Subject: Crop-spraying quadcopter, 22 litres

Hello,

We build sprayers for orchards and small farms and sell them through farm dealers. Our customers now ask for something that works on wet ground and steep rows where a tractor can't go. Please design an electric crop-spraying quadcopter that carries 22 litres (22 kg) of liquid. We expect to sell 400 a year.

It must put out a full tank within five minutes and cover a swath of at least 4 m. One battery must keep it in the air for six minutes with the tank full. Full thrust must be at least 1.6 times the take-off weight, because our customers fly in gusts.

With its rotors turning it may measure no more than 2.5 m either way, so that it can start from a farm track. Packed for the road it has to lie in a pick-up, in a space 1.1 m by 1.1 m. Two people lift it in and out, so it may weigh no more than 33 kg with its battery and an empty tank. The operator packs and unpacks it several times a day, without tools.

Dealers already have chargers for 14-cell lithium packs, 51.8 V nominal, and the battery must suit them. One person in work gloves changes it in the field, also without tools.

It works in dust, drizzle and its own spray, and must meet IP54. Pesticide and liquid fertiliser will get on everything. Parked in the sun, the tank can reach 70 °C.

Our dealers do the repairs with hand tools. They must be able to exchange an arm or a spray head without sending the aircraft back.

Regards,
Product manager

# The design

**What the aircraft has to lift**

1. **Thrust.** At the brief's limits, 33 kg plus 22 kg is 55 kg, or 540 N. At 1.6 times that, each rotor must give 216 N. I size for 230 N. The finished aircraft weighs 29.2 kg, so it takes off at 51.2 kg (502 N) and hovers at 126 N a rotor.

2. **Propellers of 920 mm.** For the same lift, power falls as diameter grows. Propellers of 762 mm would need about a fifth more power and cut the hover to some 6.3 minutes, with almost no reserve. Propellers of 1,067 mm with the same gaps between discs would span 2.49 m, right at the limit. With 920 mm the span is 1,172 + 920 = 2,092 mm by 1,272 + 920 = 2,192 mm. The tips pass 252 mm apart fore and aft.

3. **Direct drive.** Hovering takes 1,470 W at 2,500 rpm, which is 5.6 N m against 6 rated. Full thrust takes 3,920 W at 3,400 rpm: 11.0 N m, all of the motor's peak. A gearbox would ease the motor, but it would have to live in spray and dust.

4. **Energy.** Fourteen 19 Ah cells hold 14 × 3.7 × 19 = 984 Wh. At 7.8 kW that is 7.6 minutes to flat. Six minutes use 79 %.

**Liquid in the middle, battery behind**

5. **The tank hangs through the frame.** Slung wholly underneath, it would need longer legs. Its shoulders rest on two rails instead, so the bolts only hold it in place. The battery stands 162 mm behind the frame's centre and lifts straight up; the tank stands a little forward, and the pumps and most of the electronics sit at the nose, to balance it.

6. **HDPE, rotationally moulded.** This gives a closed tank in one piece, with blind pockets for eight M5 inserts, so no bolt passes the wall. Such a moulding shrinks unevenly and grows in the sun. The front bolts therefore fix it, while the rear ones carry sleeves that slide in 14 mm slots in the rails.

7. **A bolted and bonded frame.** Rails and beams are 30 × 40 × 2.5 tube in 6061-T6 on milled corner blocks. Welding would soften the metal beside each joint. At the slots a rail sees at most 230 N × 0.556 m = 128 N m. With 57,400 mm⁴ left there, that is 45 MPa, about a sixth of yield. Tripled for the slots' edges it is 135 MPa, and 74 MPa in a hover, below the alloy's fatigue strength of some 95.

**Arms that pack beside the body**

8. **Fold, don't detach.** Loose arms would mean opening power plugs and a chemical hose several times a day. Folding down fails too: the arms are 608 mm long and the frame stands 400 mm high. So they fold along the sides through 131°.

9. **A hinge rolled by 10°.** With upright hinges, the front and rear arms of one side would meet. Rolled, one dips and the other rises. Their axes pass about 66 mm apart, and the tubes are 35 mm thick. The dipping arm starts first. A clip on the rail holds each.

10. **The hinge pin.** At full thrust it passes 230 × 0.595 = 137 N m. The bushes' centres are 20 mm apart, so each takes 6.85 kN on 8 × 10 mm: 86 MPa against 250. Taken as point loads, these bend the pin at about 640 MPa inside the bushes, so it is 420 stainless, hardened and ground, which yields above 1,000 MPa.

11. **A latch without rattle.** A sprung hook catches a pin 48 mm across from the hinge. Its 5° eccentric face draws the arm onto its stop, and a thumb screw drives it home and bars it from lifting.

12. **Carbon tube, 35 × 31.** At the socket's mouth it carries 230 × 0.53 = 122 N m, or 75 MPa. Its maker has still to confirm the strength there, screw holes included.

**Spray under each rotor**

13. **Spinning discs, not a nozzle boom.** A boom wide enough for the swath would have to fold as well. A disc under each motor uses the downwash and has no fine nozzle to clog. Two diaphragm pumps give 2.5 L/min each, so 22 litres take 4.4 minutes.

14. **Disc motor.** Throwing 1.25 L/min off a 34 mm radius at 16,000 rpm takes 0.0208 × 1,675 × 0.034² = 0.040 N m, of 0.045 rated. The liquid cools the motor on its way down.

15. **A rubber joint in the stalk.** The disc hangs 236 mm above the floor and will touch crops. The joint gives way before the stalk breaks.

**Current, hoses and weather**

16. **Leads inside the tubes.** Power leads, signal leads and an 8 mm hose run through each hinge. Folding draws up to 57 mm out of the arm; a coil in the tube is meant to give 70.

17. **Peak current.** Full thrust draws about 420 A. The cells allow 25 × 19 = 475 A, and the manager and connector 500 A. Each arm's 103 A passes plugs good for 130 A peak.

18. **Sealing.** Foam cut 3 mm thick and squeezed to 2 mm closes the covers. Sealant closes the lead slots.

**How it is made at 400 a year**

- Rails, beams and braces: sawn tube; rails are then milled and beams drilled.
- Motor mounts and battery case: own extrusions in 6063, which bring the bores, ribs and tracks without milling.
- Corner blocks, arm sockets and hubs: milled.
- Motor bases, bells and shafts: turned. The bell's magnet seat and bore come from one chucking, and so do the shaft's two seats.
- Trays, deck, bracket: laser-cut 5052 sheet, one bend at most.
- Covers, stalks, tees and discs: injection moulded, with draft.
- Landing hoops: 20 × 2 tube, bent soft and then aged.
- Bought: blades, stators, magnet rings, bearings, controllers, pumps, cells, sensors, arm tubes.

**Order of assembly**

1. Press corner blocks, rails and beams together with epoxy, then screw the rails. The beams' screws also hold the trays and the deck, and go in with them.
2. Fit hoops, trays, pumps, braces, battery guides and clips.
3. Lower in the tank. Start all eight bolts, then tighten the front ones first.
4. Build the arms on the bench. Feed plugs and hose through the frame, then pin each arm.
5. Fit deck, battery socket and covers, then propellers and battery.

For service, an arm comes off with its pin, its plugs under the covers and the nose deck, and its hose; the lead slots then need fresh sealant. A spray head comes off with one hose clip, one sealed plug and one push-fit hose.

**Check against the brief**

| Target | Verdict |
|---|---|
| 22 litres | To be tested by filling; about 22 up to the neck, with little air above |
| Empty within 5 min | Met on pump rating: 4.4 min |
| Swath 4 m | To be tested |
| 6 min with full tank | Met by calculation with a new pack: 7.6 min to flat; one that has aged below 780 Wh misses it and must be replaced |
| Thrust 1.6 times weight | Met: 920 / 502 = 1.83 |
| 2.5 m span | Met: 2.19 m |
| 1.1 × 1.1 m packed | About 0.89 × 0.92 m, to be measured |
| 33 kg | Met: 29.2 kg |
| Packing without tools | Met: thumb screws and latches; how long the coiled leads and hose last at several folds a day is to be tested |
| 14-cell charger | Voltage met: 51.8 V; a charger lead with the pack's mating connector isn't in the model yet. It must also switch on the pack, which is live only in the aircraft; charging through it is to be tested |
| Battery change in gloves | 48 mm under the handle; to be tested |
| IP54, chemicals, 70 °C | To be tested; the slots allow for the tank's growth along the rails. Across them the inserts leave no gap, so the strain there has to be worked out |
| Dealer repairs | Met for arms and spray heads |

**Trade-offs and open risks**

- Four rotors can't keep the aircraft level if one fails, and full thrust leaves no motor torque in reserve. Up to 51 kg then falls, which can kill. The flight controller must therefore be set to at most 5 m/s, to at most 6 m above whatever its radar sees below, and to a fence that it brakes ahead of. Past 60° of tilt it must stop all rotors. Over trees of 4 m the fall is then 10 m and lasts 1.43 s. If the stop takes half a second, three rotors at full thrust can add 3 × 230 / 29.2 × 0.5 = 11.8 m/s to an empty aircraft. It covers 5.5 m in that time and 16.8 × 1.43 = 24 m in the fall, about 30 m in all. While the rotors turn, the manual must keep everyone, the operator too, 35 m outside the fence and never downhill of it, even if strips beside tracks stay unsprayed. The limits, the fence and the half second have to be tested before release. The risk stays open: the buyer has yet to say whether such distances and unsprayed strips will do. If not, it needs more rotors.
- The disc motors have about a tenth in hand, before seal and air drag. Both must be measured; if they take more than the 0.005 N m left, the disc needs a larger motor or a lower speed. A fast disc below a rubber joint must be run up for vibration.
- The drip valve hangs in its hoses alone.
- The battery manager is soldered into a sealed pack, so a fault means a new pack.
- One hand pulls the battery latch while the other lifts the whole pack.
- Only friction at their pivots holds the folded blades; on the road, loose foam holders must, and they have yet to be designed.
- There is no wired stop button. The radio's stop command does that job. The battery's button can't while the rotors turn: a hand would have to pass between tips 1,272 − 920 = 352 mm apart. The flight controller must therefore also be set to stop all rotors and discs by itself when the radio link fails on the ground, and this has to be tested before release.

design.py (build123d, millimetres) builds the pieces and their assembly, and ends with product, the parts list, where each made piece names the folder of its shop programs. Its other words: bodies: what moves as one, the first standing still; joins: how the copies of a body hold; joints: a tree, each at 0 in the pose drawn; stops: copies that meet at the end of a range; springs: their two ends; cables: drawn only; order: each copy with the way it comes from, and how far; show: about six seconds of the product at work; carries: the load of its use; yearly: how many are made in a year; spec: the ratings, loads, sizes and flows of such a product; drives: what moves each axis; tools: tool points with their payload; balances: it walks, flies, swims or balances. Part 1 of 4:

FILE: design.py
"""Crop-spraying quadcopter: 22 litres, four folding arms, four disc atomizers. The nose is +x."""

from functools import cache
from math import atan2, cos, degrees, radians, sin, sqrt, tan, tanh

from build123d import *


# Layout
AXIS_Z = 400  # arms and frame above the floor
ROTOR_X, ROTOR_Y = 586, 636
ARM_ANGLE, ARM_LENGTH = 52, 608  # from the long axis; hinge face to rotor axis
HINGE_ROLL, FOLD = 10, 131  # one arm of each side rises as it folds and the other dips
ROTOR_POSE = (139, 100, 36, 133)  # front left, rear left, rear right, front right

# Holes
CLEAR = {2: 2.4, 3: 3.4, 4: 4.5, 5: 5.5, 6: 6.6}
PITCH = {2: 0.4, 3: 0.5, 4: 0.7, 5: 0.8, 6: 1, 8: 1, 10: 1}  # M8 and M10 are fine threads
LEAD_IN, COUNTERSINK_D = 0.5, 6.9  # for ISO 10642 M3
TAPPING_PILOT, TAPPING_CLEAR = 2.8, 3.8  # for 3.5 screws
WALL_NUT_D, WALL_NUT_L, CLINCH_D, DOWEL_PRESS = 6, 9, 5.4, 0.03  # M4 rivet nuts and clinch nuts, and the grip of dowels

# Frame
TUBE_W, TUBE_H, TUBE_WALL = 30, 40, 2.5
RAIL_Y, RAIL_END = 130, 172
BEAM_X, BEAM_END = 225, 88
RAIL_IN, RAIL_OUT = RAIL_Y - TUBE_W / 2, RAIL_Y + TUBE_W / 2
BEAM_IN, BEAM_OUT = BEAM_X - TUBE_W / 2, BEAM_X + TUBE_W / 2
FRAME_TOP, FRAME_BOTTOM = AXIS_Z + TUBE_H / 2, AXIS_Z - TUBE_H / 2
BOLT_RISE = 12.5  # rail bolts above and below the cable way
BOLT_SLEEVE, BOLT_SLEEVE_L = (8, 1), TUBE_W + 0.5  # outside and wall, and length, where a bolt crosses the hollow rail
TANK_BOLT_HOLE, TANK_SLOT = 6, (14, 8.2)  # the front bolts fix the tank; slots at the rear ones take its shrinkage and its growth in the sun
LARGE_WASHER = (5.3, 15, 1.2)  # DIN 9021 M5
RAIL_SCREW_X, RAIL_BOLT_X, TANK_BOLT_X = 163, 146, -30
BEAM_SCREW_Y, BEAM_THREAD, SOCKET_SCREW_Y = (64, 80), 15, 37

# Corner block
BLOCK_H, BLOCK_CHAMFER, BLOCK_R, BLOCK_FLANK = 56, 20, 12, 35
SPIGOT_W, SPIGOT_H, SPIGOT_L, SPIGOT_R = 24.5, 34.4, 34, 2  # the tubes hold 25 x 35 within 0.3; epoxy fills the play
RAIL_WAY_D, RAIL_WAY_DEPTH, ARM_WAY_D, ARM_WAY_DEPTH = 17, 44, 22, 20
ENTRY_Y, ENTRY_W, ENTRY_H, ENTRY_DEPTH = 106, 14, 24, 24
WINDOW = [(224, 99, 5.5), (224, 113, 5.5), (216, 113, 4), (208, 122, 10), (208, 138, 8), (214, 146, 5.5), (189, 165, 5.5), (178, 151, 6), (178, 120, 5.5), (191, 120, 8), (212, 99, 8)]
CHEEK_L, CHEEK_Y, CHEEK_OUT, CHEEK_GAP, CHEEK_R = 27, (-32, 31), 22.5, 30.1, 12
PIVOT, CATCH = (13, 22), (13, -26)  # along and across the arm from the hinge face
PIN_D, CATCH_D = 8, 6
LEG_D, LEG_WALL, LEG_PLAY, LEG_HOLE_D, LEG_SCREW_DEPTH = 20, 2, 0.1, 5.2, 34

# Arm socket, latch and tube
TONGUE_H, TONGUE_SIDE, KNUCKLE_R, KNUCKLE_FILLET = 30, -17, 12, 4.5
COLLAR_X, COLLAR_R, BARREL_D, BARREL_END, BARREL_EDGE = (29, 47), 8, 44, 78, 1
ARM_D, ARM_WALL, ARM_SEAT, ARM_PLAY = 35, 2, 32, 0.1
TUBE_SCREW_X, TUBE_SCREW_SEAT, TUBE_SCREW_HEAD = 64, 21.5, 8
BUSH_D, BUSH_L, BUSH_PRESS = 10, 10, 0.04
PIN_PLAY, PIN_HEAD, PIN_GROOVE, PIN_TIP = 0.02, (12, 2.5), (6, 0.75), 2.5
LATCH_PIVOT, LATCH_PIN_D, LATCH_T, LATCH_SLOT, LATCH_FLOOR = (39, -26), 5, 10, 10.2, -20
LATCH_LIFT, LATCH_TAIL, LATCH_BACK, LATCH_LEAD_IN = 18, (36, -5), (-11, -14), 0.3  # the back lies at hook and tail
LATCH_BARB, LATCH_WEDGE, LATCH_TAKE_UP = 4.5, 5, 1.5  # reach past the pin's centre, angle of the hook's face, and travel left for wear
THUMB_X, THUMB_D, THUMB_L, THUMB_HEAD, THUMB_TURNS = 14, 5, 22, (18, 5), 7  # the screw that locks the latch, from its pivot
SPRING_X, SPRING_D, SPRING_WIRE, SPRING_COILS, SPRING_SEAT_D, SPRING_FREE = 62, 6.6, 0.8, 8, 7, 21
SPRING_Y = (-19, -36.5)  # floors of its two seats
CLIP_X, CLIP_W, CLIP_WALL, CLIP_MOUTH, CLIP_SCREW_Z = 92, 16, 5, 29, (0, 12)

# Motor mount, from the rotor axis on the arm's centre line
MOUNT_X, MOUNT_W, MOUNT_TOP = (-146, 44), 52, 22
SADDLE_SIDE, SADDLE_DECK_W, CAP_FLANGE, CAP_WAIST, CAP_FLAT_W = 15, 44, 7, 39, 24
CAP_X, STRAP_X, STRAP_WALL, STRAP_GAP = (-46, 44), (-146, -46.5), 2.5, 1
ARM_END = -40  # the tube runs on under the cap and closes the strap's gaps from inside
MOUNT_PIN_X, MOUNT_PIN = -140, (4, 8)  # the dowel that clocks and stops the saddle on the tube
DRAIN_X, DRAIN_D, HOSE_BUSH = -28, 3, (11, 5, 14, 2)  # the bush's shank and flange
STRAP_SCREW_X, CAP_SCREW_X, CLAMP_Y, CLAMP_SEAT, CLAMP_HEAD = (-130, -102), (-34, 34), 21.5, 6.5, 7.6
LEAD_SLOT, PHASE_X, PHASE_SLOT = (-71, 32, 18), -22.5, (18, 8)
MOTOR_SCREW_XY, MOTOR_SCREW_SEAT, MOTOR_SCREW_HEAD = 16, 15, 8
CLAMP_THREAD, ESC_THREAD, MOTOR_THREAD, SHAFT_THREAD, FLANGE_THREAD, NIPPLE_THREAD = 11, 7, 11, 11, 8, 6  # depths
STALK_SCREW, STALK_WAY_D, VALVE_X = (17, 7.5), 13, 31
ESC_X, ESC_W, ESC_TOP, ESC_R, ESC_EDGE = (-146, -50), 44, 48, 6, 1.5
ESC_ROOM, ESC_ROOF = (76, 38, 4.5), 41
ESC_SCREW, ESC_SCREW_SEAT, ESC_SCREW_HEAD = (43, 17), 30, 6
ESC_FINS, ESC_FIN_PITCH, ESC_GROOVE, ESC_FLUTE = 9, 8.5, (4, 4.5), (1.2, 16)  # the grooves run on down both sides: depth and length
ESC_MID = sum(ESC_X) / 2

# Motor
MOTOR_D, BASE_FOOT, BASE_RIM = 88, (58, 26), (36, 39)
BASE_PILOT, BASE_TUBE_D, BASE_SEAT, BASE_TOP = (29, 19.5), 30, (34, 43), 70
BEARING_ID, BEARING_OD, BEARING_W, BEARING_RACE, BEARING_Z = 12, 24, 6, 15.8, (26, 64)  # 6901
BASE_WAY_D, PILOT_PLAY, GLUE_PLAY, BEARING_SEAT = 21, 0.05, 0.05, BEARING_OD + 0.02
BEARING_ROOM = 0.3  # under the upper outer ring, which is bonded where the sleeve puts it; the lower one takes the thrust on its shoulder
UPPER_SEAT_Z = BEARING_Z[1] - BEARING_ROOM
VENTS, BASE_VENT, BELL_VENT = 6, (35.5, 7, 36), (31, 9, 30)  # pitch radius, width and sweep
STATOR_D, STATOR_H, STATOR_SLOTS, POLES, COIL_END = 76, 26, 24, 28, 2
RING_D, RING_Z, RING_T, MAGNET_T = 84, (43, 69), 1.5, 2
BELL_Z, BELL_ROOF, BELL_EDGE, BELL_BOSS = (40, 76), 72, 3, (42, 80)
SHAFT_HEAD, SHAFT_END, SHAFT_PRESS, SHAFT_PLAY, SPACER_D = (16, 2.5), 26.6, 0.03, 0.01, 15
SHAFT_WASHER = (5.3, 15, 2)  # DIN 7349 M5; it spans the lower bearing's bore and clamps the inner rings

# Propeller
HUB_CIRCLE, HUB_BOLT_D = 30, 6.1  # four M4, and the blades' M6
HUB_PLATE_T, HUB_WAIST, HUB_BLOCK_W, BLADE_PIVOT = 4, 21, 32, 36
ROOT_D, ROOT_T, ROOT_L, ROOT_BORE, WASHER_T, SLEEVE_D = 26, 8, 22, 8.2, 0.65, 8
WAVE_WASHER, HUB_FILLET = (8.4, 15, 0.5), 1  # it sets the folding friction; the root of the hub's ears
WAVE_FITTED = 0.7  # the wave washer's height in the hub, 1.6 when free; it is drawn flat
BLADE_FOLD = 90
BLADE_Z = BELL_BOSS[1] + HUB_PLATE_T + WASHER_T + ROOT_T / 2
HUB_GAP = ROOT_T + 2 * WASHER_T + WAVE_FITTED  # the bush is as long, so that the bolt clamps it without bending the ears
HUB_TOP = BELL_BOSS[1] + HUB_PLATE_T + HUB_GAP
BLADE = [  # from the pivot: station, leading edge, trailing edge, pitch angle, thickness, rise
    (20, 12, -12, 0, 7.4, 0), (26, 12.5, -13, 0, 7.4, 0), (38, 14, -18, 8, 7, 0.3), (56, 17, -32, 18, 6.8, 1.5), (85, 20, -45, 23, 6.6, 3.5),
    (120, 21, -47, 21.5, 6.4, 5.5), (180, 20, -43, 17.5, 5.8, 7), (250, 17, -37, 14, 5, 8.5), (320, 14, -30, 12, 4, 10),
    (380, 10, -23, 10.5, 2.8, 11.5), (408, 6, -20, 10, 2.1, 12), (424, -3, -16, 10, 1.5, 12.5)]
BLADE_CAMBER, BLADE_EDGE = 0.035, 0.7

# Atomizer
STALK_PLATE, STALK_SPIGOT_END = (44, 24, 3.5), -39
STALK_COLLAR, DRIVER = (8, 5), (12.5, 36, -104)  # bore and height; the driver's diameter, length and foot
STALK_D, STALK_WALL, STALK_TOP, STALK_FLANGE_T = 17, 2.5, -45, 3.5
FLEX_D, FLEX_END, BAND_Z, BAND_W = 27, -58, (-33, -52), 9
HOUSING_D, HOUSING_Z, HOUSING_FLOOR = 38, (-143, -112), -138
HOUSING_GROOVES, HOUSING_GROOVE = 4, (2, 1.5, 4, -124)  # width, depth, pitch, first
HOUSING_CIRCLE, HOUSING_SCREWS, CHANNEL_D = 30, (60, 180, 300), 3
SPINNER_D, SPINNER_L, SPINNER_SCREW_Y, SPINDLE_D, SEAL = 23, 23, 8, 6, (9, 2)
SPINNER_BASE, SPINNER_STATOR, SPINNER_BELL, SPINNER_SHAFT = 4.5, (18, 16), (22.4, 1.5), 4  # the stator with its coil ends; the bell and its roof
SPINNER_LEAD = (120, 6, 2)  # the groove that takes the phase leads past the bell: angle, cutter and depth
SPINNER_SEAT, SPINDLE_WAY, SPINNER_HEAD = SPINNER_D + 0.1, SPINDLE_D + 0.5, (4, 2)
DISC_D, DISC_Z, DISC_WALL, DISC_EYE, DISC_RIM = 68, -164, 2, (35, -144), -161
DISC_HUB, VANES, VANE_T, VANE_FROM = (-151, 3, 8.5, 12), 12, 1.2, 22  # top, pad, upper and lower radius

# Landing gear: the hoop's corners on one quarter
HOOP = [(222, 129, 416), (222, 129, 358), (273, 172, 115), (243, 188, 15), (135, 188, 15), (66, 177, 81)]
HOOP_R, FOOT_D, FOOT_BORE, FOOT_L, FOOT_X = 40, 30, 19.5, 62, 182
BRACE_Z, BRACE_D, BRACE_WALL, BRACE_SHORT = 191, 14, 1.5, 13
TEE_L, TEE_REACH, TEE_WALL, TEE_SPLIT, TEE_FLANGE, TEE_EAR = 40, 34, 3, 0.5, 4, 5
TEE_SCREW_OUT, TEE_SCREW_IN, TEE_BOSS = 16.5, (20, 13.3), (7.4, 10)  # behind the leg, and beside the brace

# Tank
TANK_WALL, TANK_CORNER, TANK_CORNER_R = 4, 24, 22
TANK_LOWER = (-102, 197, 113.5, 188, 436)  # rear, front, half width, foot of the wall, top
TANK_UPPER = (-104, 174, 130, FRAME_TOP, 532)
TANK_SUMP = (45, 150, 48, 164)
TANK_EDGE, TANK_SHOULDER_R = 16, 6
GRIP = (50, 466, 110, 28, 7)  # x, z, length, height, depth
NECK_X, NECK_D, NECK_TOP, NECK_BORE, NECK_EDGE, NECK_PITCH = 88, 96, 558, 74, 4.5, 6
RIDGE_H, RIDGE_CREST, RIDGE_FOOT, RIDGE_TURNS, RIDGE_FLANK = 2.5, 1, 540, 2, 30  # the neck's thread
LID_PLAY, LID_GROOVE, LID_RELIEF = 0.7, 1.4, (-9, -3)  # the play takes a neck that is 1.4 % off
OUTLET_D, LEVEL_Y, LEVEL_D, INSERT_D, INSERT_L = 24, -34, 12, 9, 12
OUTLET_BOSS, LEVEL_BOSS, BOSS_FLANGE_T = (32, 40), (18, 24), 4  # spigot and flange
LID_WALL, LID_SKIRT, LID_RIBS, LID_SEAL, BREATHER_D = 3, 24, 12, 2, 12
BASKET, BASKET_RIM, BASKET_WALL = (72, 66, 50), (79, 1.5), 1.6  # top, bottom and depth
BASKET_SLOTS, BASKET_SLOT = ((24, 36), (13.5, 18)), (9, 1.5)  # radius and count of each ring; length and width
BASKET_GRIP = (15, 12, -4)  # the stem that it is lifted by: foot, head and top

# Battery, about its own middle
BATTERY_X, BATTERY_T, BATTERY_W, BATTERY_R, BATTERY_Z = -162, 88, 205, 6, (221, 445)
CASE_WALL, RIBS, RIB_PITCH, RIB, CASE_FLUTE = 2.5, 13, 14, (4, 6), (-15, 5, 1.5)  # the flute in each end: place, width, depth
TRACK_X, TRACK_W, TRACK_DEPTH, TRACK_WALL = -RAIL_BOLT_X - BATTERY_X, 16.6, 5.5, 5
PORT_X, PORT_Y, PORT_D, PORT_SLIT = (-29, 35), 96, 3.3, 1.6
FLOOR_T, FLOOR_R, LINER_T, CELLS, CELL, CELL_X = 3, 12, 1, 14, (72, 12, 200), 3
TOP_H, TOP_W, TOP_WALL, TOP_NOSE, TOP_GASKET_W = 19, 209, 2.5, (-80, 42), 4
HANDLE_Y, HANDLE_D, HANDLE_CLEAR, BUTTON, BUTTON_D = 64, 14, 48, (-20, 38), 12  # the handle takes a gloved hand
PACK_LID_T, PACK_LID_EAR, PACK_LID_WINDOW = 3, 113, (-28, 2, -46, 46, 5)
GUIDE_W, GUIDE_IN, GUIDE_FOOT, GUIDE_LEAD_IN = 16, BATTERY_W / 2 - TRACK_DEPTH + 0.5, 345, (4, 6)  # lead-in along and across
LOCK_Z, LOCK_D, LOCK_HOLE, LOCK_LIFT, LOCK_RAMP = 434, 5, (5.5, 3.6), 5, (4.5, 3.8)  # the hole is blind
PLUG_X, PLUG_SCREW_Y, PLUG_FLANGE = -BEAM_X - BATTERY_X, 31, 4
SOCKET_SLEEVE, SOCKET_FLOAT = (6, 4.2), 0.8  # the socket floats by more than the pack's play on its guides

# Covers, trays and boards, as seen at the nose; the rear ones are turned round
COVER_HALF, COVER_WALL, COVER_DRAFT, COVER_EDGE, COVER_BOW = 122, 2.5, 1.5, 6, (20, 50)
REAR_REACH, REAR_TOP, REAR_DIP = 286, 449, (435, 52, 66)  # dip: height, half widths below and above
NOSE_REACH, NOSE_TOP, NOSE_BROW = 306, 482, (272, 446)
COVER_GROOVE = (90, 8, 4)  # place, width, depth
GASKET_T, GASKET_SET, GASKET_W = 3, 2, 5  # as cut and as squeezed
COVER_RIM, TRAY_PLAY = FRAME_BOTTOM + GASKET_SET, 0.6
WELL_Z, WELL_D, POST_Y, POST_BACK = 440, 11.5, 104, 18
LAMP, CAMERA, LAMP_SEAM = (28, 30), (26, 26), 3  # their windows, and the seam between the lamp's two lenses
TRAY_T, DECK_T, BRACKET_T = 2.5, 2, 2
DECK = (216, 300, 72)
BOARD_HALF, BOARD_T, BOARD_R, BOARD_HOLE, STANDOFF_H = 40, 1.6, 2, (22, 15), 8
POWER_BOARD_X, POWER_BOARD_W, SPRAY_BOARD_X, SPRAY_BOARD_W = 270, 58, 272, 60
BOARD_Z = FRAME_BOTTOM - TRAY_T + STANDOFF_H
BULLET_X, XT30_X, FEED = (-18.1, 18.1), 0, (-4, 10)  # sockets and battery leads on the power board
MOTOR_PORTS, LINK_PORT, SENSOR_PORT = (-23, 3, 14.5), -10, 24.5  # on the spray board: rear atomizer, front atomizer, pump; supply or serial link; sensor
BULLET_PITCH, XT30_PITCH, LEAD_HOLE = 10.9, 5, 6
BULLET_PIN, XT30_PIN, MICRO_FIT_PEG = (10, 4.5), (9, 1.9), (4.7, 3)  # pins and pegs: from the edge, and across
GROMMET, GROMMET_D = (288, 80), 14
GNSS_X, GNSS_WAY_D = 242, 6
ANTENNA, ANTENNA_AT = (1, 9, 34), (26, 12)  # upright inside both covers, so that the tank never screens the two together
RADAR_X, RADAR_SCREW_Y, RADAR_WAY, CAMERA_X, CAMERA_SCREW_Y = 306, 28, (309, -40, 6), 311, 8

# Spray gear
PUMP_X, PUMP_Z, PUMP_PORT_Y, PUMP_SCREW_Y, PUMP_SCREW_RISE = 240, 292, 84, (28, 68), 30
BRACKET_HALF, BRACKET_FOOT, BRACKET_R = 86, 254, 2
METER_Y, METER_T, METER_PORTS, METER_CLIP = -24, 28, (-30, 43), (13, 14)
FITTING_RISE, TWIN_RISE, FITTING_REACH, INLET_TURN, OUTLET_TURN = 14, (10, 23.5), 16, 20, 135  # push-fit elbows and tee

DOWN = (Align.CENTER, Align.CENTER, Align.MAX)
UP = (Align.CENTER, Align.CENTER, Align.MIN)
CUT = Mode.SUBTRACT
SIDES = (1, -1)


def polar(radius, angle):
    return radius * cos(radians(angle)), radius * sin(radians(angle))


def facing(point, normal):
    """The place at a point whose z runs along the normal."""
    return Plane(point, z_dir=normal).location


def level(z):
    return Plane.XY.offset(z)


def blend(before, corner, after, radius):
    """Start, middle and end of the arc that rounds a corner."""
    a, b = (before - corner).normalized(), (after - corner).normalized()
    half = radians(a.get_angle(b)) / 2
    run = radius / tan(half)
    return corner + a * run, corner + (a + b).normalized() * (radius / sin(half) - radius), corner + b * run


def rounded(corners):
    """A face through corners (x, y) or (x, y, radius)."""
    if sum(a[0] * b[1] - b[0] * a[1] for a, b in zip(corners, [*corners[1:], corners[0]])) < 0:
        corners = corners[::-1]
    points = [Vector(c[0], c[1]) for c in corners]
    arcs = [blend(points[k - 1], points[k], points[(k + 1) % len(points)], c[2]) if len(c) > 2 and c[2] else (points[k],) for k, c in enumerate(corners)]
    edges = []
    for last, arc in zip([arcs[-1], *arcs], arcs):
        if (arc[0] - last[-1]).length > 1e-6:
            edges.append(Edge.make_line(last[-1], arc[0]))
        if len(arc) > 1:
            edges.append(Edge.make_three_point_arc(*arc))
    return Face(Wire(edges))


def panel(x0, x1, y0, y1, radius=0):
    return rounded([(x0, y0, radius), (x1, y0, radius), (x1, y1, radius), (x0, y1, radius)])


def both_sides(half):
    """Completes corners that are given for +y only."""
    return [*half, *((x, -y, *r) for x, y, *r in reversed(half) if y)]


def both_hands(half):
    """Completes corners that are given for +x only."""
    return [*half, *((-x, y, *r) for x, y, *r in reversed(half) if x)]


def spin(section, mode=Mode.ADD):
    """Revolves a section of (radius, z) corners about z."""
    revolve(Plane.XZ * rounded(section), Axis.Z, mode=mode)


def brick(x, y, z, radius=0, mode=Mode.ADD):
    """A block between pairs of x, y and z, with rounded upright edges."""
    extrude(level(z[0]) * panel(*x, *y, radius), z[1] - z[0], mode=mode)


def rod(place, d, length, mode=Mode.ADD):
    with Locations(place):
        Cylinder(d / 2, length, align=UP, mode=mode)


def holes(places, d, depth, lead_in=0):
    """Holes that go down -z from each place."""
    with Locations(*places):
        Cylinder(d / 2, depth, align=DOWN, mode=CUT)
        if lead_in:
            Cone(d / 2, d / 2 + lead_in, lead_in, align=DOWN, mode=CUT)


def tapped(places, d, depth):
    """Blind threads, drilled three pitches deeper."""
    holes(places, d, depth)
    holes(places, d - PITCH[d], depth + 3 * PITCH[d])


def above(points, z):
    return [Pos(x, y, z) for x, y in points]


def below(points, z):
    return [Pos(x, y, z) * Rot(180, 0, 0) for x, y in points]


def grid(x, y, middle=0):
    return [(middle + a * x, b * y) for a in SIDES for b in SIDES]


def kidney(radius, width, sweep):
    """A curved vent slot across the x axis."""
    with BuildSketch() as vent:
        SlotArc(Edge.make_circle(radius, start_angle=-sweep / 2, end_angle=sweep / 2), width)
    return vent.sketch


# Places that several pieces share
BUTT = Vector(ROTOR_X, ROTOR_Y) - Vector(*polar(ARM_LENGTH, ARM_ANGLE))
FACE = Pos(BUTT) * Rot(0, 0, ARM_ANGLE)  # the hinge face, x along the arm
HINGE = FACE * Rot(-HINGE_ROLL, 0, 0)  # z along the hinge pin
QUARTERS = [(1, 1), (-1, 1), (-1, -1), (1, -1)]
CORNERS = [Pos(0, 0, AXIS_Z) * Rot(*turn) for turn in [(0, 0, 0), (0, 180, 0), (0, 0, 180), (180, 0, 0)]]
HINGES = [corner * HINGE for corner in CORNERS]
FOLDED = HINGE * Pos(*PIVOT) * Rot(0, 0, FOLD) * Pos(-PIVOT[0], -PIVOT[1])
CLIP = Pos(-CLIP_X, 0) * Rot(0, degrees(atan2(FOLDED.x_axis.direction.Z, -FOLDED.x_axis.direction.X)), 0)  # it leans with the folded arm
HEADINGS = [ARM_ANGLE, 180 - ARM_ANGLE, 180 + ARM_ANGLE, -ARM_ANGLE]
ARMS = [Pos(sx * ROTOR_X, sy * ROTOR_Y, AXIS_Z) * Rot(0, 0, heading) for (sx, sy), heading in zip(QUARTERS, HEADINGS)]
ROTORS = [Pos(arm.position) * Rot(0, 0, pose) for arm, pose in zip(ARMS, ROTOR_POSE)]
PIVOTS = [rotor * Rot(0, 0, turn) * Pos(BLADE_PIVOT, 0, BLADE_Z) for rotor in ROTORS for turn in (0, 180)]
ENDS = [Location(), Rot(0, 0, 180)]  # nose and rear, or left and right
NOSE, REAR = ENDS
PACK = Pos(BATTERY_X, 0, 0)
STRAP_SCREWS, CAP_SCREWS = ([(x, side * CLAMP_Y) for x in xs for side in SIDES] for xs in (STRAP_SCREW_X, CAP_SCREW_X))
CLAMP_SCREWS = STRAP_SCREWS + CAP_SCREWS
MOTOR_SCREWS = grid(MOTOR_SCREW_XY, MOTOR_SCREW_XY)
ESC_SCREWS = grid(*ESC_SCREW, ESC_MID)
STALK_SCREWS = grid(*STALK_SCREW)
HUB_SCREWS = [polar(HUB_CIRCLE / 2, 45 + 90 * k) for k in range(4)]
HUB_PIVOTS = [(side * BLADE_PIVOT, 0) for side in SIDES]
FLANGE_SCREWS = [polar(HOUSING_CIRCLE / 2, angle) for angle in HOUSING_SCREWS]
CHANNEL = (HOUSING_CIRCLE / 2, 0)
SPINNER_SCREWS = [(0, side * SPINNER_SCREW_Y) for side in SIDES]
LEAD_GROOVE = polar((SPINNER_SEAT - SPINNER_LEAD[1]) / 2 + SPINNER_LEAD[2], SPINNER_LEAD[0])
BEAM_SCREWS = [(BEAM_X, side * y) for y in BEAM_SCREW_Y for side in SIDES]
SOCKET_SCREWS = [(BEAM_X, side * SOCKET_SCREW_Y) for side in SIDES]
BOARD_HOLES = grid(*BOARD_HOLE)
SPRAY_BOARD_SCREWS, POWER_BOARD_SCREWS = (grid(*BOARD_HOLE, x) for x in (SPRAY_BOARD_X, POWER_BOARD_X))
RADAR_SCREWS = [(RADAR_X, side * RADAR_SCREW_Y) for side in SIDES]
CAMERA_SCREWS = [(CAMERA_X, side * CAMERA_SCREW_Y) for side in SIDES]
GROMMETS = [(GROMMET[0], side * GROMMET[1]) for side in SIDES]
PUMP_SCREWS = [(side * y, PUMP_Z + rise * PUMP_SCREW_RISE) for side in SIDES for y in PUMP_SCREW_Y for rise in SIDES]
PORT_SCREWS = [(x, side * PORT_Y) for x in PORT_X for side in SIDES]
PLUG_SCREWS = [(PLUG_X, side * PLUG_SCREW_Y) for side in SIDES]
HANDLE_SCREWS = [(CELL_X, side * HANDLE_Y) for side in SIDES]
TANK_BOLTS = [(x, side, AXIS_Z + rise * BOLT_RISE) for side in SIDES for x in (RAIL_BOLT_X, TANK_BOLT_X) for rise in SIDES]
TRAY_Z = FRAME_BOTTOM - TRAY_T
BOARD_TOP = BOARD_Z + BOARD_T


def on_face(along, across):
    """The plan position of a point that is given from the hinge face."""
    return tuple((FACE * Pos(along, across)).position)[:2]


def posts(reach):
    return [(reach - POST_BACK, side * POST_Y) for side in SIDES]


# ---------------------------------------------------------------- Frame

RAIL_SCREWS = [(sx * RAIL_SCREW_X, rise * BOLT_RISE) for sx in SIDES for rise in SIDES]
FIXED_BOLTS, SLEEVED_BOLTS, GUIDE_HOLES = ([(x, rise * BOLT_RISE) for rise in SIDES] for x in (RAIL_BOLT_X, TANK_BOLT_X, -RAIL_BOLT_X))
CLIP_SCREWS = [(sx * at.X, sx * at.Z) for sx in SIDES for z in CLIP_SCREW_Z for at in [(CLIP * Pos(0, 0, z)).position]]


def tank_slots():
    with BuildSketch(Plane.XZ) as slots:
        with Locations(*SLEEVED_BOLTS):
            SlotOverall(*TANK_SLOT)
    return slots.sketch


def make_side_rail():
    outside = lambda points: [facing((x, TUBE_W / 2, z), (0, 1, 0)) for x, z in points]
    with BuildPart() as rail:
        with BuildSketch(Plane.YZ):
            Rectangle(TUBE_W, TUBE_H)
            Rectangle(TUBE_W - 2 * TUBE_WALL, TUBE_H - 2 * TUBE_WALL, mode=CUT)
        extrude(amount=RAIL_END, both=True)
        holes(outside(RAIL_SCREWS), CLEAR[5], TUBE_WALL)
        holes(outside(GUIDE_HOLES), CLEAR[5], TUBE_W)
        holes(outside(FIXED_BOLTS), TANK_BOLT_HOLE, TUBE_W)
        extrude(tank_slots(), TUBE_W / 2, both=True, mode=CUT)
        holes(outside(CLIP_SCREWS), WALL_NUT_D, TUBE_WALL, LEAD_IN)
    return rail.part


def make_bolt_sleeve():
    """A rear tank bolt clamps it between washer and insert, and it slides in the rail's slot."""
    d, wall = BOLT_SLEEVE
    with BuildPart() as sleeve:
        with BuildSketch():
            Circle(d / 2)
            Circle(d / 2 - wall, mode=CUT)
        extrude(amount=BOLT_SLEEVE_L)
    return sleeve.part


def make_cross_beam():
    with BuildPart() as beam:
        with BuildSketch(Plane.XZ):
            Rectangle(TUBE_W, TUBE_H)
            Rectangle(TUBE_W - 2 * TUBE_WALL, TUBE_H - 2 * TUBE_WALL, mode=CUT)
        extrude(amount=BEAM_END, both=True)
        holes([Pos(0, y, TUBE_H / 2) for _, y in BEAM_SCREWS], CLEAR[5], TUBE_H)
        holes([Pos(0, y, TUBE_H / 2) for _, y in SOCKET_SCREWS], WALL_NUT_D, TUBE_WALL, LEAD_IN)
    return beam.part


BLOCK_SHOULDER = on_face(0, (BUTT.X - BEAM_OUT) / sin(radians(ARM_ANGLE)))


def entry_slot():
    return Plane.YZ.offset(BEAM_OUT) * panel(ENTRY_Y - ENTRY_W / 2, ENTRY_Y + ENTRY_W / 2, -ENTRY_H / 2, ENTRY_H / 2, 5)


def block_plan():
    flank = (on_face(0, BLOCK_FLANK)[0] - RAIL_END) / cos(radians(ARM_ANGLE))
    return rounded([(RAIL_END, RAIL_IN), (BEAM_IN - BLOCK_CHAMFER, RAIL_IN, BLOCK_R), (BEAM_IN, RAIL_IN - BLOCK_CHAMFER, BLOCK_R), (BEAM_IN, BEAM_END),
                    (BEAM_OUT, BEAM_END), BLOCK_SHOULDER, on_face(0, BLOCK_FLANK), on_face(-flank, BLOCK_FLANK)])


def cheek_plan():
    return rounded([(0, CHEEK_Y[0]), (CHEEK_L, CHEEK_Y[0], CHEEK_R), (CHEEK_L, CHEEK_Y[1], CHEEK_R), (0, CHEEK_Y[1])])


def make_corner_block():
    """One piece serves all four corners: two are fitted upside down."""
    leg_x, leg_y, _ = HOOP[0]
    hinge, beam_screws = Plane(HINGE), [(BEAM_X, y) for y in BEAM_SCREW_Y]
    with BuildPart() as block:
        extrude(block_plan(), BLOCK_H / 2, both=True)
        for end in (Plane((RAIL_END, RAIL_Y, 0), (0, -1, 0), (-1, 0, 0)), Plane((BEAM_X, BEAM_END, 0), (1, 0, 0), (0, -1, 0))):
            with BuildSketch(end):
                RectangleRounded(SPIGOT_W, SPIGOT_H, SPIGOT_R)
            extrude(amount=SPIGOT_L)
        chamfer(block.faces().sort_by(Axis.X)[0].edges() + block.faces().sort_by(Axis.Y)[0].edges(), LEAD_IN)
        for z in (CHEEK_GAP / 2, -CHEEK_OUT):
            extrude(hinge.offset(z) * cheek_plan(), CHEEK_OUT - CHEEK_GAP / 2)
        holes([HINGE * Pos(*PIVOT, CHEEK_OUT)], PIN_D, 2 * CHEEK_OUT, LEAD_IN)
        holes([HINGE * Pos(*CATCH, CHEEK_OUT)], CATCH_D - DOWEL_PRESS, 2 * CHEEK_OUT, LEAD_IN)
        extrude(rounded(WINDOW), BLOCK_H / 2, both=True, mode=CUT)
        holes([Pos(leg_x, leg_y, BLOCK_H / 2), Pos(leg_x, leg_y, -BLOCK_H / 2) * Rot(180, 0, 0)], LEG_D + LEG_PLAY, BLOCK_H / 2, LEAD_IN)
        # Cable ways into the arm, the rail and the cover
        holes([FACE * Rot(0, 90, 0)], ARM_WAY_D, ARM_WAY_DEPTH, LEAD_IN)
        holes([facing((RAIL_END - SPIGOT_L, RAIL_Y, 0), (-1, 0, 0))], RAIL_WAY_D, RAIL_WAY_DEPTH, LEAD_IN)
        extrude(entry_slot(), -ENTRY_DEPTH, mode=CUT)
        # Screws of rail, beam and leg
        side = lambda x: [facing((x, RAIL_Y + SPIGOT_W / 2, rise * BOLT_RISE), (0, 1, 0)) for rise in SIDES]
        holes(side(RAIL_SCREW_X), 5, SPIGOT_W)
        holes(side(RAIL_BOLT_X), TANK_BOLT_HOLE, SPIGOT_W)
        tapped(above(beam_screws, SPIGOT_H / 2) + below(beam_screws, -SPIGOT_H / 2), 5, BEAM_THREAD)
        holes(above(beam_screws, SPIGOT_H / 2), 5 - PITCH[5], SPIGOT_H)
        holes([facing((BEAM_OUT, leg_y, 0), (1, 0, 0))], 5, LEG_SCREW_DEPTH)
    return block.part


def folded_axis():
    """Where the folded arm's centre line passes its clip, as the clip's (y, z)."""
    swung = CLIP.inverse() * FOLDED
    start, way = swung.position, swung.x_axis.direction
    point = start - way * (start.X / way.X)
    return point.Y, point.Z


def clip_section():
    y, z = folded_axis()
    bore = ARM_D / 2
    with BuildSketch() as section:
        add(rounded([(RAIL_OUT, TUBE_H / 2 - 2), (RAIL_OUT, -TUBE_H / 2), (y - bore - 4, z - 2), (y - bore + 3, z + 12), (RAIL_OUT + CLIP_WALL, -8, 6), (RAIL_OUT + CLIP_WALL, TUBE_H / 2 - 2, 2)]))
        add(rounded([(RAIL_OUT + 4.5, -13, 1.2), (RAIL_OUT + 4.5, -19, 2), (y - bore - 5, z + 6, 1.5), (y - bore - 2.5, z + 13, 1.5)]), mode=CUT)  # cored out
        with Locations((y, z)):
            Circle(bore + CLIP_WALL)
            Circle(bore, mode=CUT)
        add(rounded([(y, z - CLIP_MOUTH / 2), (y + 10, z - CLIP_MOUTH / 2), (y + 10, z - 30), (y + 30, z - 30), (y + 30, z + 30), (y + 10, z + 30), (y + 10, z + CLIP_MOUTH / 2), (y, z + CLIP_MOUTH / 2)]), mode=CUT)
        for side in SIDES:  # lips that lead the tube in
            add(rounded([(y + 8.5, z + side * CLIP_MOUTH / 2), (y + 10, z + side * CLIP_MOUTH / 2), (y + 21, z + side * (CLIP_MOUTH / 2 + 5), 2), (y + 19, z + side * (CLIP_MOUTH / 2 + 9.5), 2), (y + 6, z + side * (CLIP_MOUTH / 2 + 5))]))
    return section.sketch


def make_arm_clip():
    """Of hard polyurethane, 74 Shore D: it lets the folded arm go at about 50 N, twice the arm's weight."""
    with BuildPart() as clip:
        extrude(Plane.YZ * clip_section(), CLIP_W / 2, both=True)
        holes([facing((0, RAIL_OUT + CLIP_WALL, z), (0, 1, 0)) for z in CLIP_SCREW_Z], CLEAR[4], CLIP_WALL)
    return clip.part


# ---------------------------------------------------------------- Arm hinge, from the hinge face

SPRING = facing((SPRING_X, SPRING_Y[0], 0), (0, -1, 0))
TUBE_SCREWS = [facing((TUBE_SCREW_X, 0, side * TUBE_SCREW_SEAT), (0, 0, side)) for side in SIDES]


def tongue_plan():
    """Its end face is the stop of the open arm; the knuckle clears the block as it folds."""
    root, fillet_end = COLLAR_X[0], TONGUE_SIDE - KNUCKLE_FILLET - 2
    with BuildSketch() as plan:
        add(rounded([(0, TONGUE_SIDE, 2), (root, TONGUE_SIDE, KNUCKLE_FILLET), (root, fillet_end), (root + 2, fillet_end), (root + 2, 0), (root, 0),
                     (root, PIVOT[1]), (PIVOT[0] - KNUCKLE_R, PIVOT[1]), (0, PIVOT[1] - 10)]))
        with Locations(PIVOT):
            Circle(KNUCKLE_R)
        fillet(plan.vertices().sort_by_distance((PIVOT[0] + KNUCKLE_R, PIVOT[1], 0))[0], KNUCKLE_FILLET)
    return plan.sketch


def socket_section():
    half = BARREL_D / 2
    return rounded([(CHEEK_Y[0], -half, COLLAR_R), (half, -half, half), (half, half, half), (CHEEK_Y[0], half, COLLAR_R)])


def make_arm_socket():
    along = lambda x: Pos(x, 0, 0) * Rot(0, 90, 0)
    with BuildPart() as socket:
        extrude(Plane.YZ.offset(COLLAR_X[0]) * socket_section(), COLLAR_X[1] - COLLAR_X[0])
        rod(along(COLLAR_X[1]), BARREL_D, BARREL_END - COLLAR_X[1])
        chamfer(socket.faces().sort_by(Axis.X)[-1].edges(), BARREL_EDGE)
        extrude(tongue_plan(), TONGUE_H / 2, both=True)
        holes([along(BARREL_END)], ARM_D + ARM_PLAY, BARREL_END - ARM_SEAT, LEAD_IN)
        holes([Rot(0, -90, 0)], ARM_WAY_D, BARREL_END, LEAD_IN)
        holes([Pos(*PIVOT, TONGUE_H / 2), Pos(*PIVOT, -TONGUE_H / 2) * Rot(180, 0, 0)], BUSH_D, TONGUE_H / 2, LEAD_IN)
        # Slot, pivot and spring seat of the latch
        brick((0, BARREL_END), (CHEEK_Y[0], LATCH_FLOOR), (-LATCH_SLOT / 2, LATCH_SLOT / 2), mode=CUT)
        rod(SPRING, SPRING_SEAT_D, 3, CUT)
        holes([Pos(*LATCH_PIVOT, BARREL_D / 2)], LATCH_PIN_D - DOWEL_PRESS, BARREL_D, LEAD_IN)
        # Screws that pin the bonded tube
        for seat in TUBE_SCREWS:
            rod(seat, TUBE_SCREW_HEAD, 2, CUT)
        holes(TUBE_SCREWS, 4, 6)
    return socket.part


def latch_outline():
    """From its pivot: a hook with a ramp that rides over the catch pin, and a tail for the thumb.
    The hook's face is an eccentric that locks itself, and draws the arm against its stop as it shuts."""
    catch, r, (tail_x, tail_y), (back, tail_back) = CATCH[0] - LATCH_PIVOT[0], CATCH_D / 2, LATCH_TAIL, LATCH_BACK
    throat, radius, sweep = -r - LATCH_TAKE_UP, r - catch, 7
    to_height = lambda start, lean, y: (start.X + (y - start.Y) * tan(radians(lean)), y)
    apex = Vector(catch, 0) - Vector(*polar(r, LATCH_WEDGE)) + Vector(*polar(radius * tan(radians(sweep / 2)), 90 + LATCH_WEDGE))
    tip = to_height(apex, sweep - LATCH_WEDGE, LATCH_BARB)
    return rounded([(*tip, 0.5), (apex.X, apex.Y, radius), (*to_height(apex, -LATCH_WEDGE, throat), r), (catch + 5, throat, r), (catch + 9, 3, 3), (-8, 5.4, 6), (3, 5.4, 5.4), (9, tail_y, 3),
                    (tail_x, tail_y, 1.5), (tail_x, tail_back, 2), (6, tail_back, 10), (-6, back, 10), (catch - 8, back, 3), (catch - 13, -4.5, 1.5), (tip[0] - 1.5, LATCH_BARB, 0.5)])


LATCH_SEAT = (SPRING_X - LATCH_PIVOT[0], SPRING_Y[1] - LATCH_PIVOT[1])
LATCH_BORE = LATCH_PIN_D + 0.05
THUMB_HOLE = facing((THUMB_X, LATCH_BACK[1], 0), (0, -1, 0))


def make_latch():
    with BuildPart() as latch:
        extrude(latch_outline(), LATCH_T / 2, both=True)
        holes([Pos(0, 0, LATCH_T / 2)], LATCH_BORE, LATCH_T, LATCH_LEAD_IN)
        rod(facing((*LATCH_SEAT, 0), (0, 1, 0)), SPRING_SEAT_D, LATCH_TAIL[1] - LATCH_SEAT[1], CUT)
        holes([THUMB_HOLE], THUMB_D, LATCH_TAIL[1] - LATCH_BACK[1])
    return latch.part


def make_latch_spring():
    with BuildPart() as spring:
        with BuildSketch():
            Circle(SPRING_D / 2)
            Circle(SPRING_D / 2 - SPRING_WIRE, mode=CUT)
        extrude(amount=SPRING_Y[0] - SPRING_Y[1])
    return spring.part


PIN_GROOVE_Z = -2 * CHEEK_OUT - 0.1
PIN_END = PIN_GROOVE_Z - PIN_GROOVE[1] - PIN_TIP


def make_hinge_pin():
    """Hardened and ground: at full thrust it passes 137 N m from the bushes to the cheeks."""
    r = (PIN_D - PIN_PLAY) / 2
    with BuildPart() as pin:
        spin([(0, PIN_HEAD[1]), (PIN_HEAD[0] / 2, PIN_HEAD[1]), (PIN_HEAD[0] / 2, 0), (r, 0, LEAD_IN), (r, PIN_END), (0, PIN_END)])
        ends = pin.edges().filter_by(GeomType.CIRCLE).sort_by(Axis.Z)
        chamfer([ends[0], ends[-1]], LEAD_IN)
        spin([(PIN_GROOVE[0] / 2, PIN_GROOVE_Z), (PIN_D, PIN_GROOVE_Z), (PIN_D, PIN_GROOVE_Z - PIN_GROOVE[1]), (PIN_GROOVE[0] / 2, PIN_GROOVE_Z - PIN_GROOVE[1])], CUT)
    return pin.part


# ---------------------------------------------------------------- Landing gear

LEG_HOLES = [facing((sx * BEAM_OUT, HOOP[0][1], AXIS_Z), (sx, 0, 0)) for sx in SIDES]


def hoop_corners():
    return [Vector(p) for p in HOOP] + [Vector(-x, y, z) for x, y, z in reversed(HOOP)]


def make_landing_hoop():
    corners = hoop_corners()
    bends = [blend(*corners[k - 1:k + 2], HOOP_R) for k in range(1, len(corners) - 1)]
    with BuildPart() as hoop:
        with BuildLine() as path:
            for start, end in zip([corners[0], *(b[-1] for b in bends)], [*(b[0] for b in bends), corners[-1]]):
                Line(start, end)
            for bend in bends:
                ThreePointArc(*bend)
        with BuildSketch(Plane(corners[0], z_dir=(0, 0, -1))):
            Circle(LEG_D / 2)
            Circle(LEG_D / 2 - LEG_WALL, mode=CUT)
        sweep(path=path.wire())
        holes(LEG_HOLES, LEG_HOLE_D, LEG_SCREW_DEPTH)
    return hoop.part


def make_foot_sleeve():
    with BuildPart() as sleeve:
        with BuildSketch(Plane.YZ):
            Circle(FOOT_D / 2)
            Circle(FOOT_BORE / 2, mode=CUT)
        extrude(amount=FOOT_L / 2, both=True)
    return sleeve.part


def tee_plane(sx, sy):
    """On a leg at the brace: y runs up the leg, x toward the brace and z along the bolts."""
    top, knee = (Vector(sx * x, sy * y, z) for x, y, z in HOOP[1:3])
    leg = (top - knee).normalized()
    inward = Vector(0, -sy, 0)
    across = inward - leg * inward.dot(leg)
    return Plane(knee + leg * ((BRACE_Z - knee.Z) / leg.Z), across, across.cross(leg))


TEES = [tee_plane(sx, sy) for sx, sy in QUARTERS]
BRACE_X, BRACE_HALF = TEES[0].origin.X, TEES[0].origin.Y - BRACE_SHORT
BRANCH = Rot(0, 0, TEES[0].x_dir.get_angle(Vector(0, -1, 0)))  # x along the brace


def on_branch(along, across):
    return tuple((BRANCH * Pos(along, across)).position)[:2]


TEE_SCREWS = [(-TEE_SCREW_OUT, 0), *(on_branch(TEE_SCREW_IN[0], side * TEE_SCREW_IN[1]) for side in SIDES)]
TEE_GROOVES = [(Pos(0, -2 * TEE_L, 0) * Rot(-90, 0, 0), LEG_D, 4 * TEE_L), (BRANCH * Rot(0, 90, 0), BRACE_D, 3 * TEE_REACH)]


def tee_plan():
    shell, end, ear, neck = LEG_D / 2 + TEE_WALL + 0.5, TEE_L / 2, TEE_SCREW_IN[1] + TEE_EAR, BRACE_D / 2 + TEE_WALL + 0.5
    return rounded([(-shell, -end, 1), (shell, -end, 1), (*on_branch(TEE_SCREW_IN[0] + 4, -ear), 4), (*on_branch(TEE_REACH, -neck), 1), (*on_branch(TEE_REACH, neck), 1),
                    (*on_branch(TEE_SCREW_IN[0] + 4, ear + 1), 4), (shell, end, 1), (-shell, end, 1), (-shell, 9, 3), (-TEE_SCREW_OUT - TEE_EAR, 4, 3), (-TEE_SCREW_OUT - TEE_EAR, -4, 3), (-shell, -9, 3)])


def tee_shell(bosses):
    """One half of the tee that clamps a brace to a leg."""
    d, height = TEE_BOSS
    with BuildPart() as shell:
        rod(Location(), 3 * TEE_REACH, TEE_FLANGE)
        for place, tube, length in TEE_GROOVES:
            rod(place, tube + 2 * TEE_WALL, length)
        if bosses:
            for (x, y), (to_x, to_y) in zip(TEE_SCREWS, [(0, 0), *[on_branch(TEE_SCREW_IN[0], 0)] * 2]):
                with BuildSketch(Plane((x, y, TEE_SPLIT), (to_x - x, to_y - y, 0), (0, 0, 1))):
                    Circle(d / 2 + 0.2)
                    add(panel(0, 12, -1.4, 1.4))
                extrude(amount=height - TEE_SPLIT, taper=1)
        extrude(level(TEE_SPLIT) * tee_plan(), LEG_D, taper=1, mode=Mode.INTERSECT)
        for groove in TEE_GROOVES:
            rod(*groove, CUT)
        with Locations(*above(TEE_SCREWS, 0)):
            if bosses:
                Cone(TAPPING_PILOT / 2 + 0.07, TAPPING_PILOT / 2 - 0.07, height, align=UP, mode=CUT)
            else:
                Cylinder(TAPPING_CLEAR / 2, TEE_FLANGE, align=UP, mode=CUT)
    return shell.part


def make_tee_cap():
    return tee_shell(False)


def make_tee_body():
    return mirror(tee_shell(True), Plane.XY)


def make_brace():
    with BuildPart() as brace:
        with BuildSketch(Plane.XZ):
            Circle(BRACE_D / 2)
            Circle(BRACE_D / 2 - BRACE_WALL, mode=CUT)
        extrude(amount=BRACE_HALF, both=True)
    return brace.part


# ---------------------------------------------------------------- Motor mount

def mount_half(corners):
    with BuildSketch() as section:
        add(rounded(both_hands(corners)))
        Circle(ARM_D / 2, mode=CUT)
    return section.sketch


def saddle_section():
    return mount_half([(MOUNT_W / 2, 0, 0.5), (MOUNT_W / 2, SADDLE_SIDE, 3), (SADDLE_DECK_W / 2, MOUNT_TOP, 1)])


def cap_section():
    return mount_half([(MOUNT_W / 2, 0, 0.5), (MOUNT_W / 2, -CAP_FLANGE, 1.5), (CAP_WAIST / 2, -CAP_FLANGE, 1), (CAP_FLAT_W / 2, -MOUNT_TOP, 3)])

def strap_section():
    with BuildSketch() as section:
        Circle(ARM_D / 2 + STRAP_WALL)
        add(panel(-MOUNT_W, MOUNT_W, -STRAP_GAP, MOUNT_W), mode=CUT)
        add(rounded(both_hands([(MOUNT_W / 2, -STRAP_GAP, 0.5), (MOUNT_W / 2, -CAP_FLANGE, 1.5)])))
        Circle(ARM_D / 2, mode=CUT)
    return section.sketch


def lead_slot():
    x, length, width = LEAD_SLOT
    return panel(x - length / 2, x + length / 2, -width / 2, width / 2, 4)


def phase_slot():
    length, width = PHASE_SLOT
    return panel(PHASE_X - width / 2, PHASE_X + width / 2, -length / 2, length / 2, width / 2)


def make_motor_saddle():
    with BuildPart() as saddle:
        extrude(Plane.YZ.offset(MOUNT_X[0]) * saddle_section(), MOUNT_X[1] - MOUNT_X[0])
        holes([Pos(0, 0, MOUNT_TOP)], BASE_PILOT[0], MOUNT_TOP, LEAD_IN)
        extrude([lead_slot(), phase_slot()], MOUNT_TOP, mode=CUT)
        holes(above(MOTOR_SCREWS, MOUNT_TOP), CLEAR[4], MOUNT_TOP)
        holes(above(MOTOR_SCREWS, MOTOR_SCREW_SEAT), MOTOR_SCREW_HEAD, MOUNT_TOP)
        tapped(above(ESC_SCREWS, MOUNT_TOP), 3, ESC_THREAD)
        tapped(below(CLAMP_SCREWS, 0), 4, CLAMP_THREAD)
        holes([Pos(MOUNT_PIN_X, 0, MOUNT_TOP)], MOUNT_PIN[0] - DOWEL_PRESS, MOUNT_TOP, LEAD_IN)
    return saddle.part


def make_mount_cap():
    with BuildPart() as cap:
        extrude(Plane.YZ.offset(CAP_X[0]) * cap_section(), CAP_X[1] - CAP_X[0])
        holes(above(CAP_SCREWS, 0), CLEAR[4], MOUNT_TOP)
        holes(above(CAP_SCREWS, -CLAMP_SEAT), CLAMP_HEAD, MOUNT_TOP)
        holes(above(STALK_SCREWS, 0), 3, MOUNT_TOP)
        holes([Location()], STALK_WAY_D, MOUNT_TOP)
        holes([Pos(VALVE_X, 0)], HOSE_BUSH[0], MOUNT_TOP)
        holes([Pos(DRAIN_X, 0)], DRAIN_D, MOUNT_TOP)
    return cap.part


def make_tube_strap():
    with BuildPart() as strap:
        extrude(Plane.YZ.offset(STRAP_X[0]) * strap_section(), STRAP_X[1] - STRAP_X[0])
        holes(above(STRAP_SCREWS, 0), CLEAR[4], MOUNT_TOP)
        holes(above(STRAP_SCREWS, -CLAMP_SEAT), CLAMP_HEAD, MOUNT_TOP)
    return strap.part


ESC_GROOVES = [ESC_MID + (k - (ESC_FINS - 1) / 2) * ESC_FIN_PITCH for k in range(ESC_FINS)]
ESC_FLUTES = [(x, side * ((ESC_W + ESC_GROOVE[0]) / 2 - ESC_FLUTE[0])) for side in SIDES for x in ESC_GROOVES]


def controller_room():
    length, width, radius = ESC_ROOM
    return panel(ESC_MID - length / 2, ESC_MID + length / 2, -width / 2, width / 2, radius)


def make_controller_housing():
    with BuildPart() as housing:
        brick(ESC_X, (-ESC_W / 2, ESC_W / 2), (MOUNT_TOP, ESC_TOP), ESC_R)
        chamfer(housing.faces().sort_by(Axis.Z)[-1].edges(), ESC_EDGE)
        extrude(controller_room(), ESC_ROOF, mode=CUT)
        with BuildSketch(level(ESC_TOP)):
            with Locations(*[(x, 0) for x in ESC_GROOVES]):
                Rectangle(ESC_GROOVE[0], ESC_W)
        extrude(amount=-ESC_GROOVE[1], mode=CUT)
        holes(above(ESC_FLUTES, ESC_TOP), ESC_GROOVE[0], ESC_FLUTE[1])
        holes(above(ESC_SCREWS, ESC_TOP), CLEAR[3], ESC_TOP - MOUNT_TOP)
        holes(above(ESC_SCREWS, ESC_TOP), ESC_SCREW_HEAD, ESC_TOP - ESC_SCREW_SEAT)
    return housing.part


# ---------------------------------------------------------------- Motor

def base_section():
    """Outside, from the pilot up to the tube that carries the stator."""
    pilot, tube, rim = (BASE_PILOT[0] - PILOT_PLAY) / 2, (BASE_TUBE_D - GLUE_PLAY) / 2, MOTOR_D / 2
    return [(pilot - LEAD_IN, BASE_PILOT[1]), (pilot, BASE_PILOT[1] + LEAD_IN), (pilot, MOUNT_TOP), (BASE_FOOT[0] / 2, MOUNT_TOP), (BASE_FOOT[0] / 2, BASE_FOOT[1]), (rim, BASE_RIM[0]),
            (rim, BASE_RIM[1]), (BASE_SEAT[0] / 2, BASE_RIM[1]), (BASE_SEAT[0] / 2, BASE_SEAT[1]), (tube, BASE_SEAT[1]), (tube, BASE_TOP - LEAD_IN), (tube - LEAD_IN, BASE_TOP)]


def make_motor_base():
    vent = kidney(*BASE_VENT)
    with BuildPart() as base:
        spin([(0, BASE_PILOT[1]), *base_section(), (0, BASE_TOP)])
        holes([Pos(0, 0, BASE_TOP)], BASE_WAY_D, BASE_TOP)
        holes([Pos(0, 0, BASE_TOP)], BEARING_SEAT, BASE_TOP - UPPER_SEAT_Z, LEAD_IN)
        holes(below([(0, 0)], BASE_PILOT[1]), BEARING_SEAT, BEARING_Z[0] + BEARING_W - BASE_PILOT[1], LEAD_IN)
        with BuildSketch(level(BASE_RIM[1])):
            add(phase_slot())
            with PolarLocations(0, VENTS, 180 / VENTS):
                add(vent)
        extrude(amount=MOUNT_TOP - BASE_RIM[1], mode=CUT)
        tapped(below(MOTOR_SCREWS, MOUNT_TOP), 4, MOTOR_THREAD)
    return base.part


def bell_outside():
    return [(MOTOR_D / 2, BELL_Z[0]), (MOTOR_D / 2, BELL_Z[1] - BELL_EDGE), (MOTOR_D / 2 - BELL_EDGE, BELL_Z[1]), (BELL_BOSS[0] / 2, BELL_Z[1]), (BELL_BOSS[0] / 2, BELL_BOSS[1])]


def bell_inside():
    seat = (RING_D + GLUE_PLAY) / 2
    return [(seat + LEAD_IN, BELL_Z[0]), (seat, BELL_Z[0] + LEAD_IN), (seat, RING_Z[1]), (seat - RING_T, RING_Z[1]), (seat - RING_T, BELL_ROOF)]


def make_motor_bell():
    vent = kidney(*BELL_VENT)
    with BuildPart() as bell:
        spin([*bell_outside(), (0, BELL_BOSS[1]), (0, BELL_ROOF), *reversed(bell_inside())])
        holes([Pos(0, 0, BELL_BOSS[1])], BEARING_ID, BELL_BOSS[1] - BELL_ROOF, LEAD_IN)
        with BuildSketch(level(BELL_ROOF)):
            with PolarLocations(0, VENTS):
                add(vent)
        extrude(amount=BELL_Z[1] - BELL_ROOF, mode=CUT)
        holes(above(HUB_SCREWS, BELL_BOSS[1]), 4, BELL_BOSS[1] - BELL_ROOF)
    return bell.part


def shaft_section():
    """From the end up: a sliding seat for the bearings, a press seat for the bell, and a head that centres the hub."""
    run, tight, head, top = (BEARING_ID - SHAFT_PLAY) / 2, (BEARING_ID + SHAFT_PRESS) / 2, (SHAFT_HEAD[0] - PILOT_PLAY) / 2, BELL_BOSS[1] + SHAFT_HEAD[1]
    return [(run - LEAD_IN, SHAFT_END), (run, SHAFT_END + LEAD_IN), (run, BELL_ROOF - 1.5), (tight, BELL_ROOF - 1), (tight, BELL_BOSS[1]), (head, BELL_BOSS[1]), (head, top - LEAD_IN), (head - LEAD_IN, top)]


def make_motor_shaft():
    section = shaft_section()
    with BuildPart() as shaft:
        spin([(0, SHAFT_END), *section, (0, section[-1][1])])
        tapped(below([(0, 0)], SHAFT_END), 5, SHAFT_THREAD)
    return shaft.part


SPACER_H, SLEEVE_H, SPACER_BORE = BELL_ROOF - BASE_TOP, BEARING_Z[1] - BEARING_Z[0] - BEARING_W, BEARING_ID + 0.1


def spacer(height):
    with BuildPart() as ring:
        Cylinder(SPACER_D / 2, height, align=UP)
        holes([Pos(0, 0, height)], SPACER_BORE, height)
    return ring.part


def make_bearing_spacer():
    return spacer(SPACER_H)


def make_bearing_sleeve():
    """Between the inner rings, so that the shaft screw doesn't load the balls."""
    return spacer(SLEEVE_H)


# ---------------------------------------------------------------- Propeller

HUB_BLOCK_L = 2 * BLADE_PIVOT - ROOT_D  # its ends stop the folding blades


def hub_plan():
    end = BLADE_PIVOT + ROOT_D / 2
    return rounded(both_hands(both_sides([(0.0, HUB_WAIST + 3, 45), (BLADE_PIVOT - 10, ROOT_D / 2, 25), (end, ROOT_D / 2, ROOT_D / 2)])))


def hub_block(more=0):
    x, y = HUB_BLOCK_L / 2 + more, HUB_BLOCK_W / 2 + more
    return panel(-x, x, -y, y, 10 + more)


def make_hub():
    floor = BELL_BOSS[1] + HUB_PLATE_T
    with BuildPart() as hub:
        extrude(level(BELL_BOSS[1]) * hub_plan(), HUB_PLATE_T)
        extrude(level(floor) * hub_block(), HUB_GAP)
        fillet(hub.faces().filter_by(Plane.XY).sort_by(Axis.Z)[1].inner_wires()[0].edges(), HUB_FILLET)
        holes(below([(0, 0)], BELL_BOSS[1]), SHAFT_HEAD[0], HUB_TOP, LEAD_IN)
        holes(above(HUB_SCREWS, HUB_TOP), CLEAR[4], HUB_TOP)
        holes(above(HUB_PIVOTS, floor), HUB_BOLT_D, HUB_PLATE_T)
    return hub.part


def make_hub_plate():
    with BuildPart() as plate:
        extrude(hub_plan(), HUB_PLATE_T)
        holes(above(HUB_SCREWS, HUB_PLATE_T), CLEAR[4], HUB_PLATE_T)
        holes(above(HUB_PIVOTS, HUB_PLATE_T), HUB_BOLT_D + 0.1, HUB_PLATE_T)
        holes([Pos(0, 0, HUB_PLATE_T)], SHAFT_HEAD[0], HUB_PLATE_T)
    return plate.part


def camber_line(row, share):
    """The point of a blade section's middle line at a share of its chord from the leading edge."""
    x, lead, trail, pitch, _, rise = row
    y = lead + (trail - lead) * share
    return Vector(x, y, rise + y * tan(radians(pitch)) + (4 * BLADE_CAMBER * (lead - trail) * share * (1 - share) if pitch else 0))


def aerofoil(row):
    skew = 0.5 if row[3] else 0  # the thickest place lies a third behind the leading edge
    height = lambda t: (row[4] - BLADE_EDGE) / 2.2 * sin(t) * (1 + skew * cos(t)) + BLADE_EDGE / 2 * tanh(6 * sin(t))
    turns = [radians(270 + 15 * k) for k in range(24)]
    return Wire([Edge.make_spline([camber_line(row, (1 - cos(t)) / 2) + Vector(0, 0, height(t)) for t in turns], periodic=True, parameters=list(range(25)))])


@cache
def blade_skin():
    return Solid.make_loft([aerofoil(row) for row in BLADE])


@cache
def make_blade_ccw():
    # A catalogue blade, 36 x 19 inch: a pair lifts 126 N at 2500 rpm and 230 N at 3400
    # Carbon-filled nylon and sections 9 % thick keep flutter over 1.5 times the top speed
    with BuildPart() as blade:
        add(blade_skin())
        root = rounded([(-ROOT_D / 2, -ROOT_D / 2, ROOT_D / 2), (ROOT_L, -ROOT_D / 2, 2), (ROOT_L, ROOT_D / 2, 2), (-ROOT_D / 2, ROOT_D / 2, ROOT_D / 2)])
        extrude(root, ROOT_T / 2, both=True, taper=1)
        holes([Pos(0, 0, ROOT_T / 2)], ROOT_BORE, ROOT_T)
    return blade.part


def make_blade_cw():
    return mirror(make_blade_ccw(), Plane.XZ)
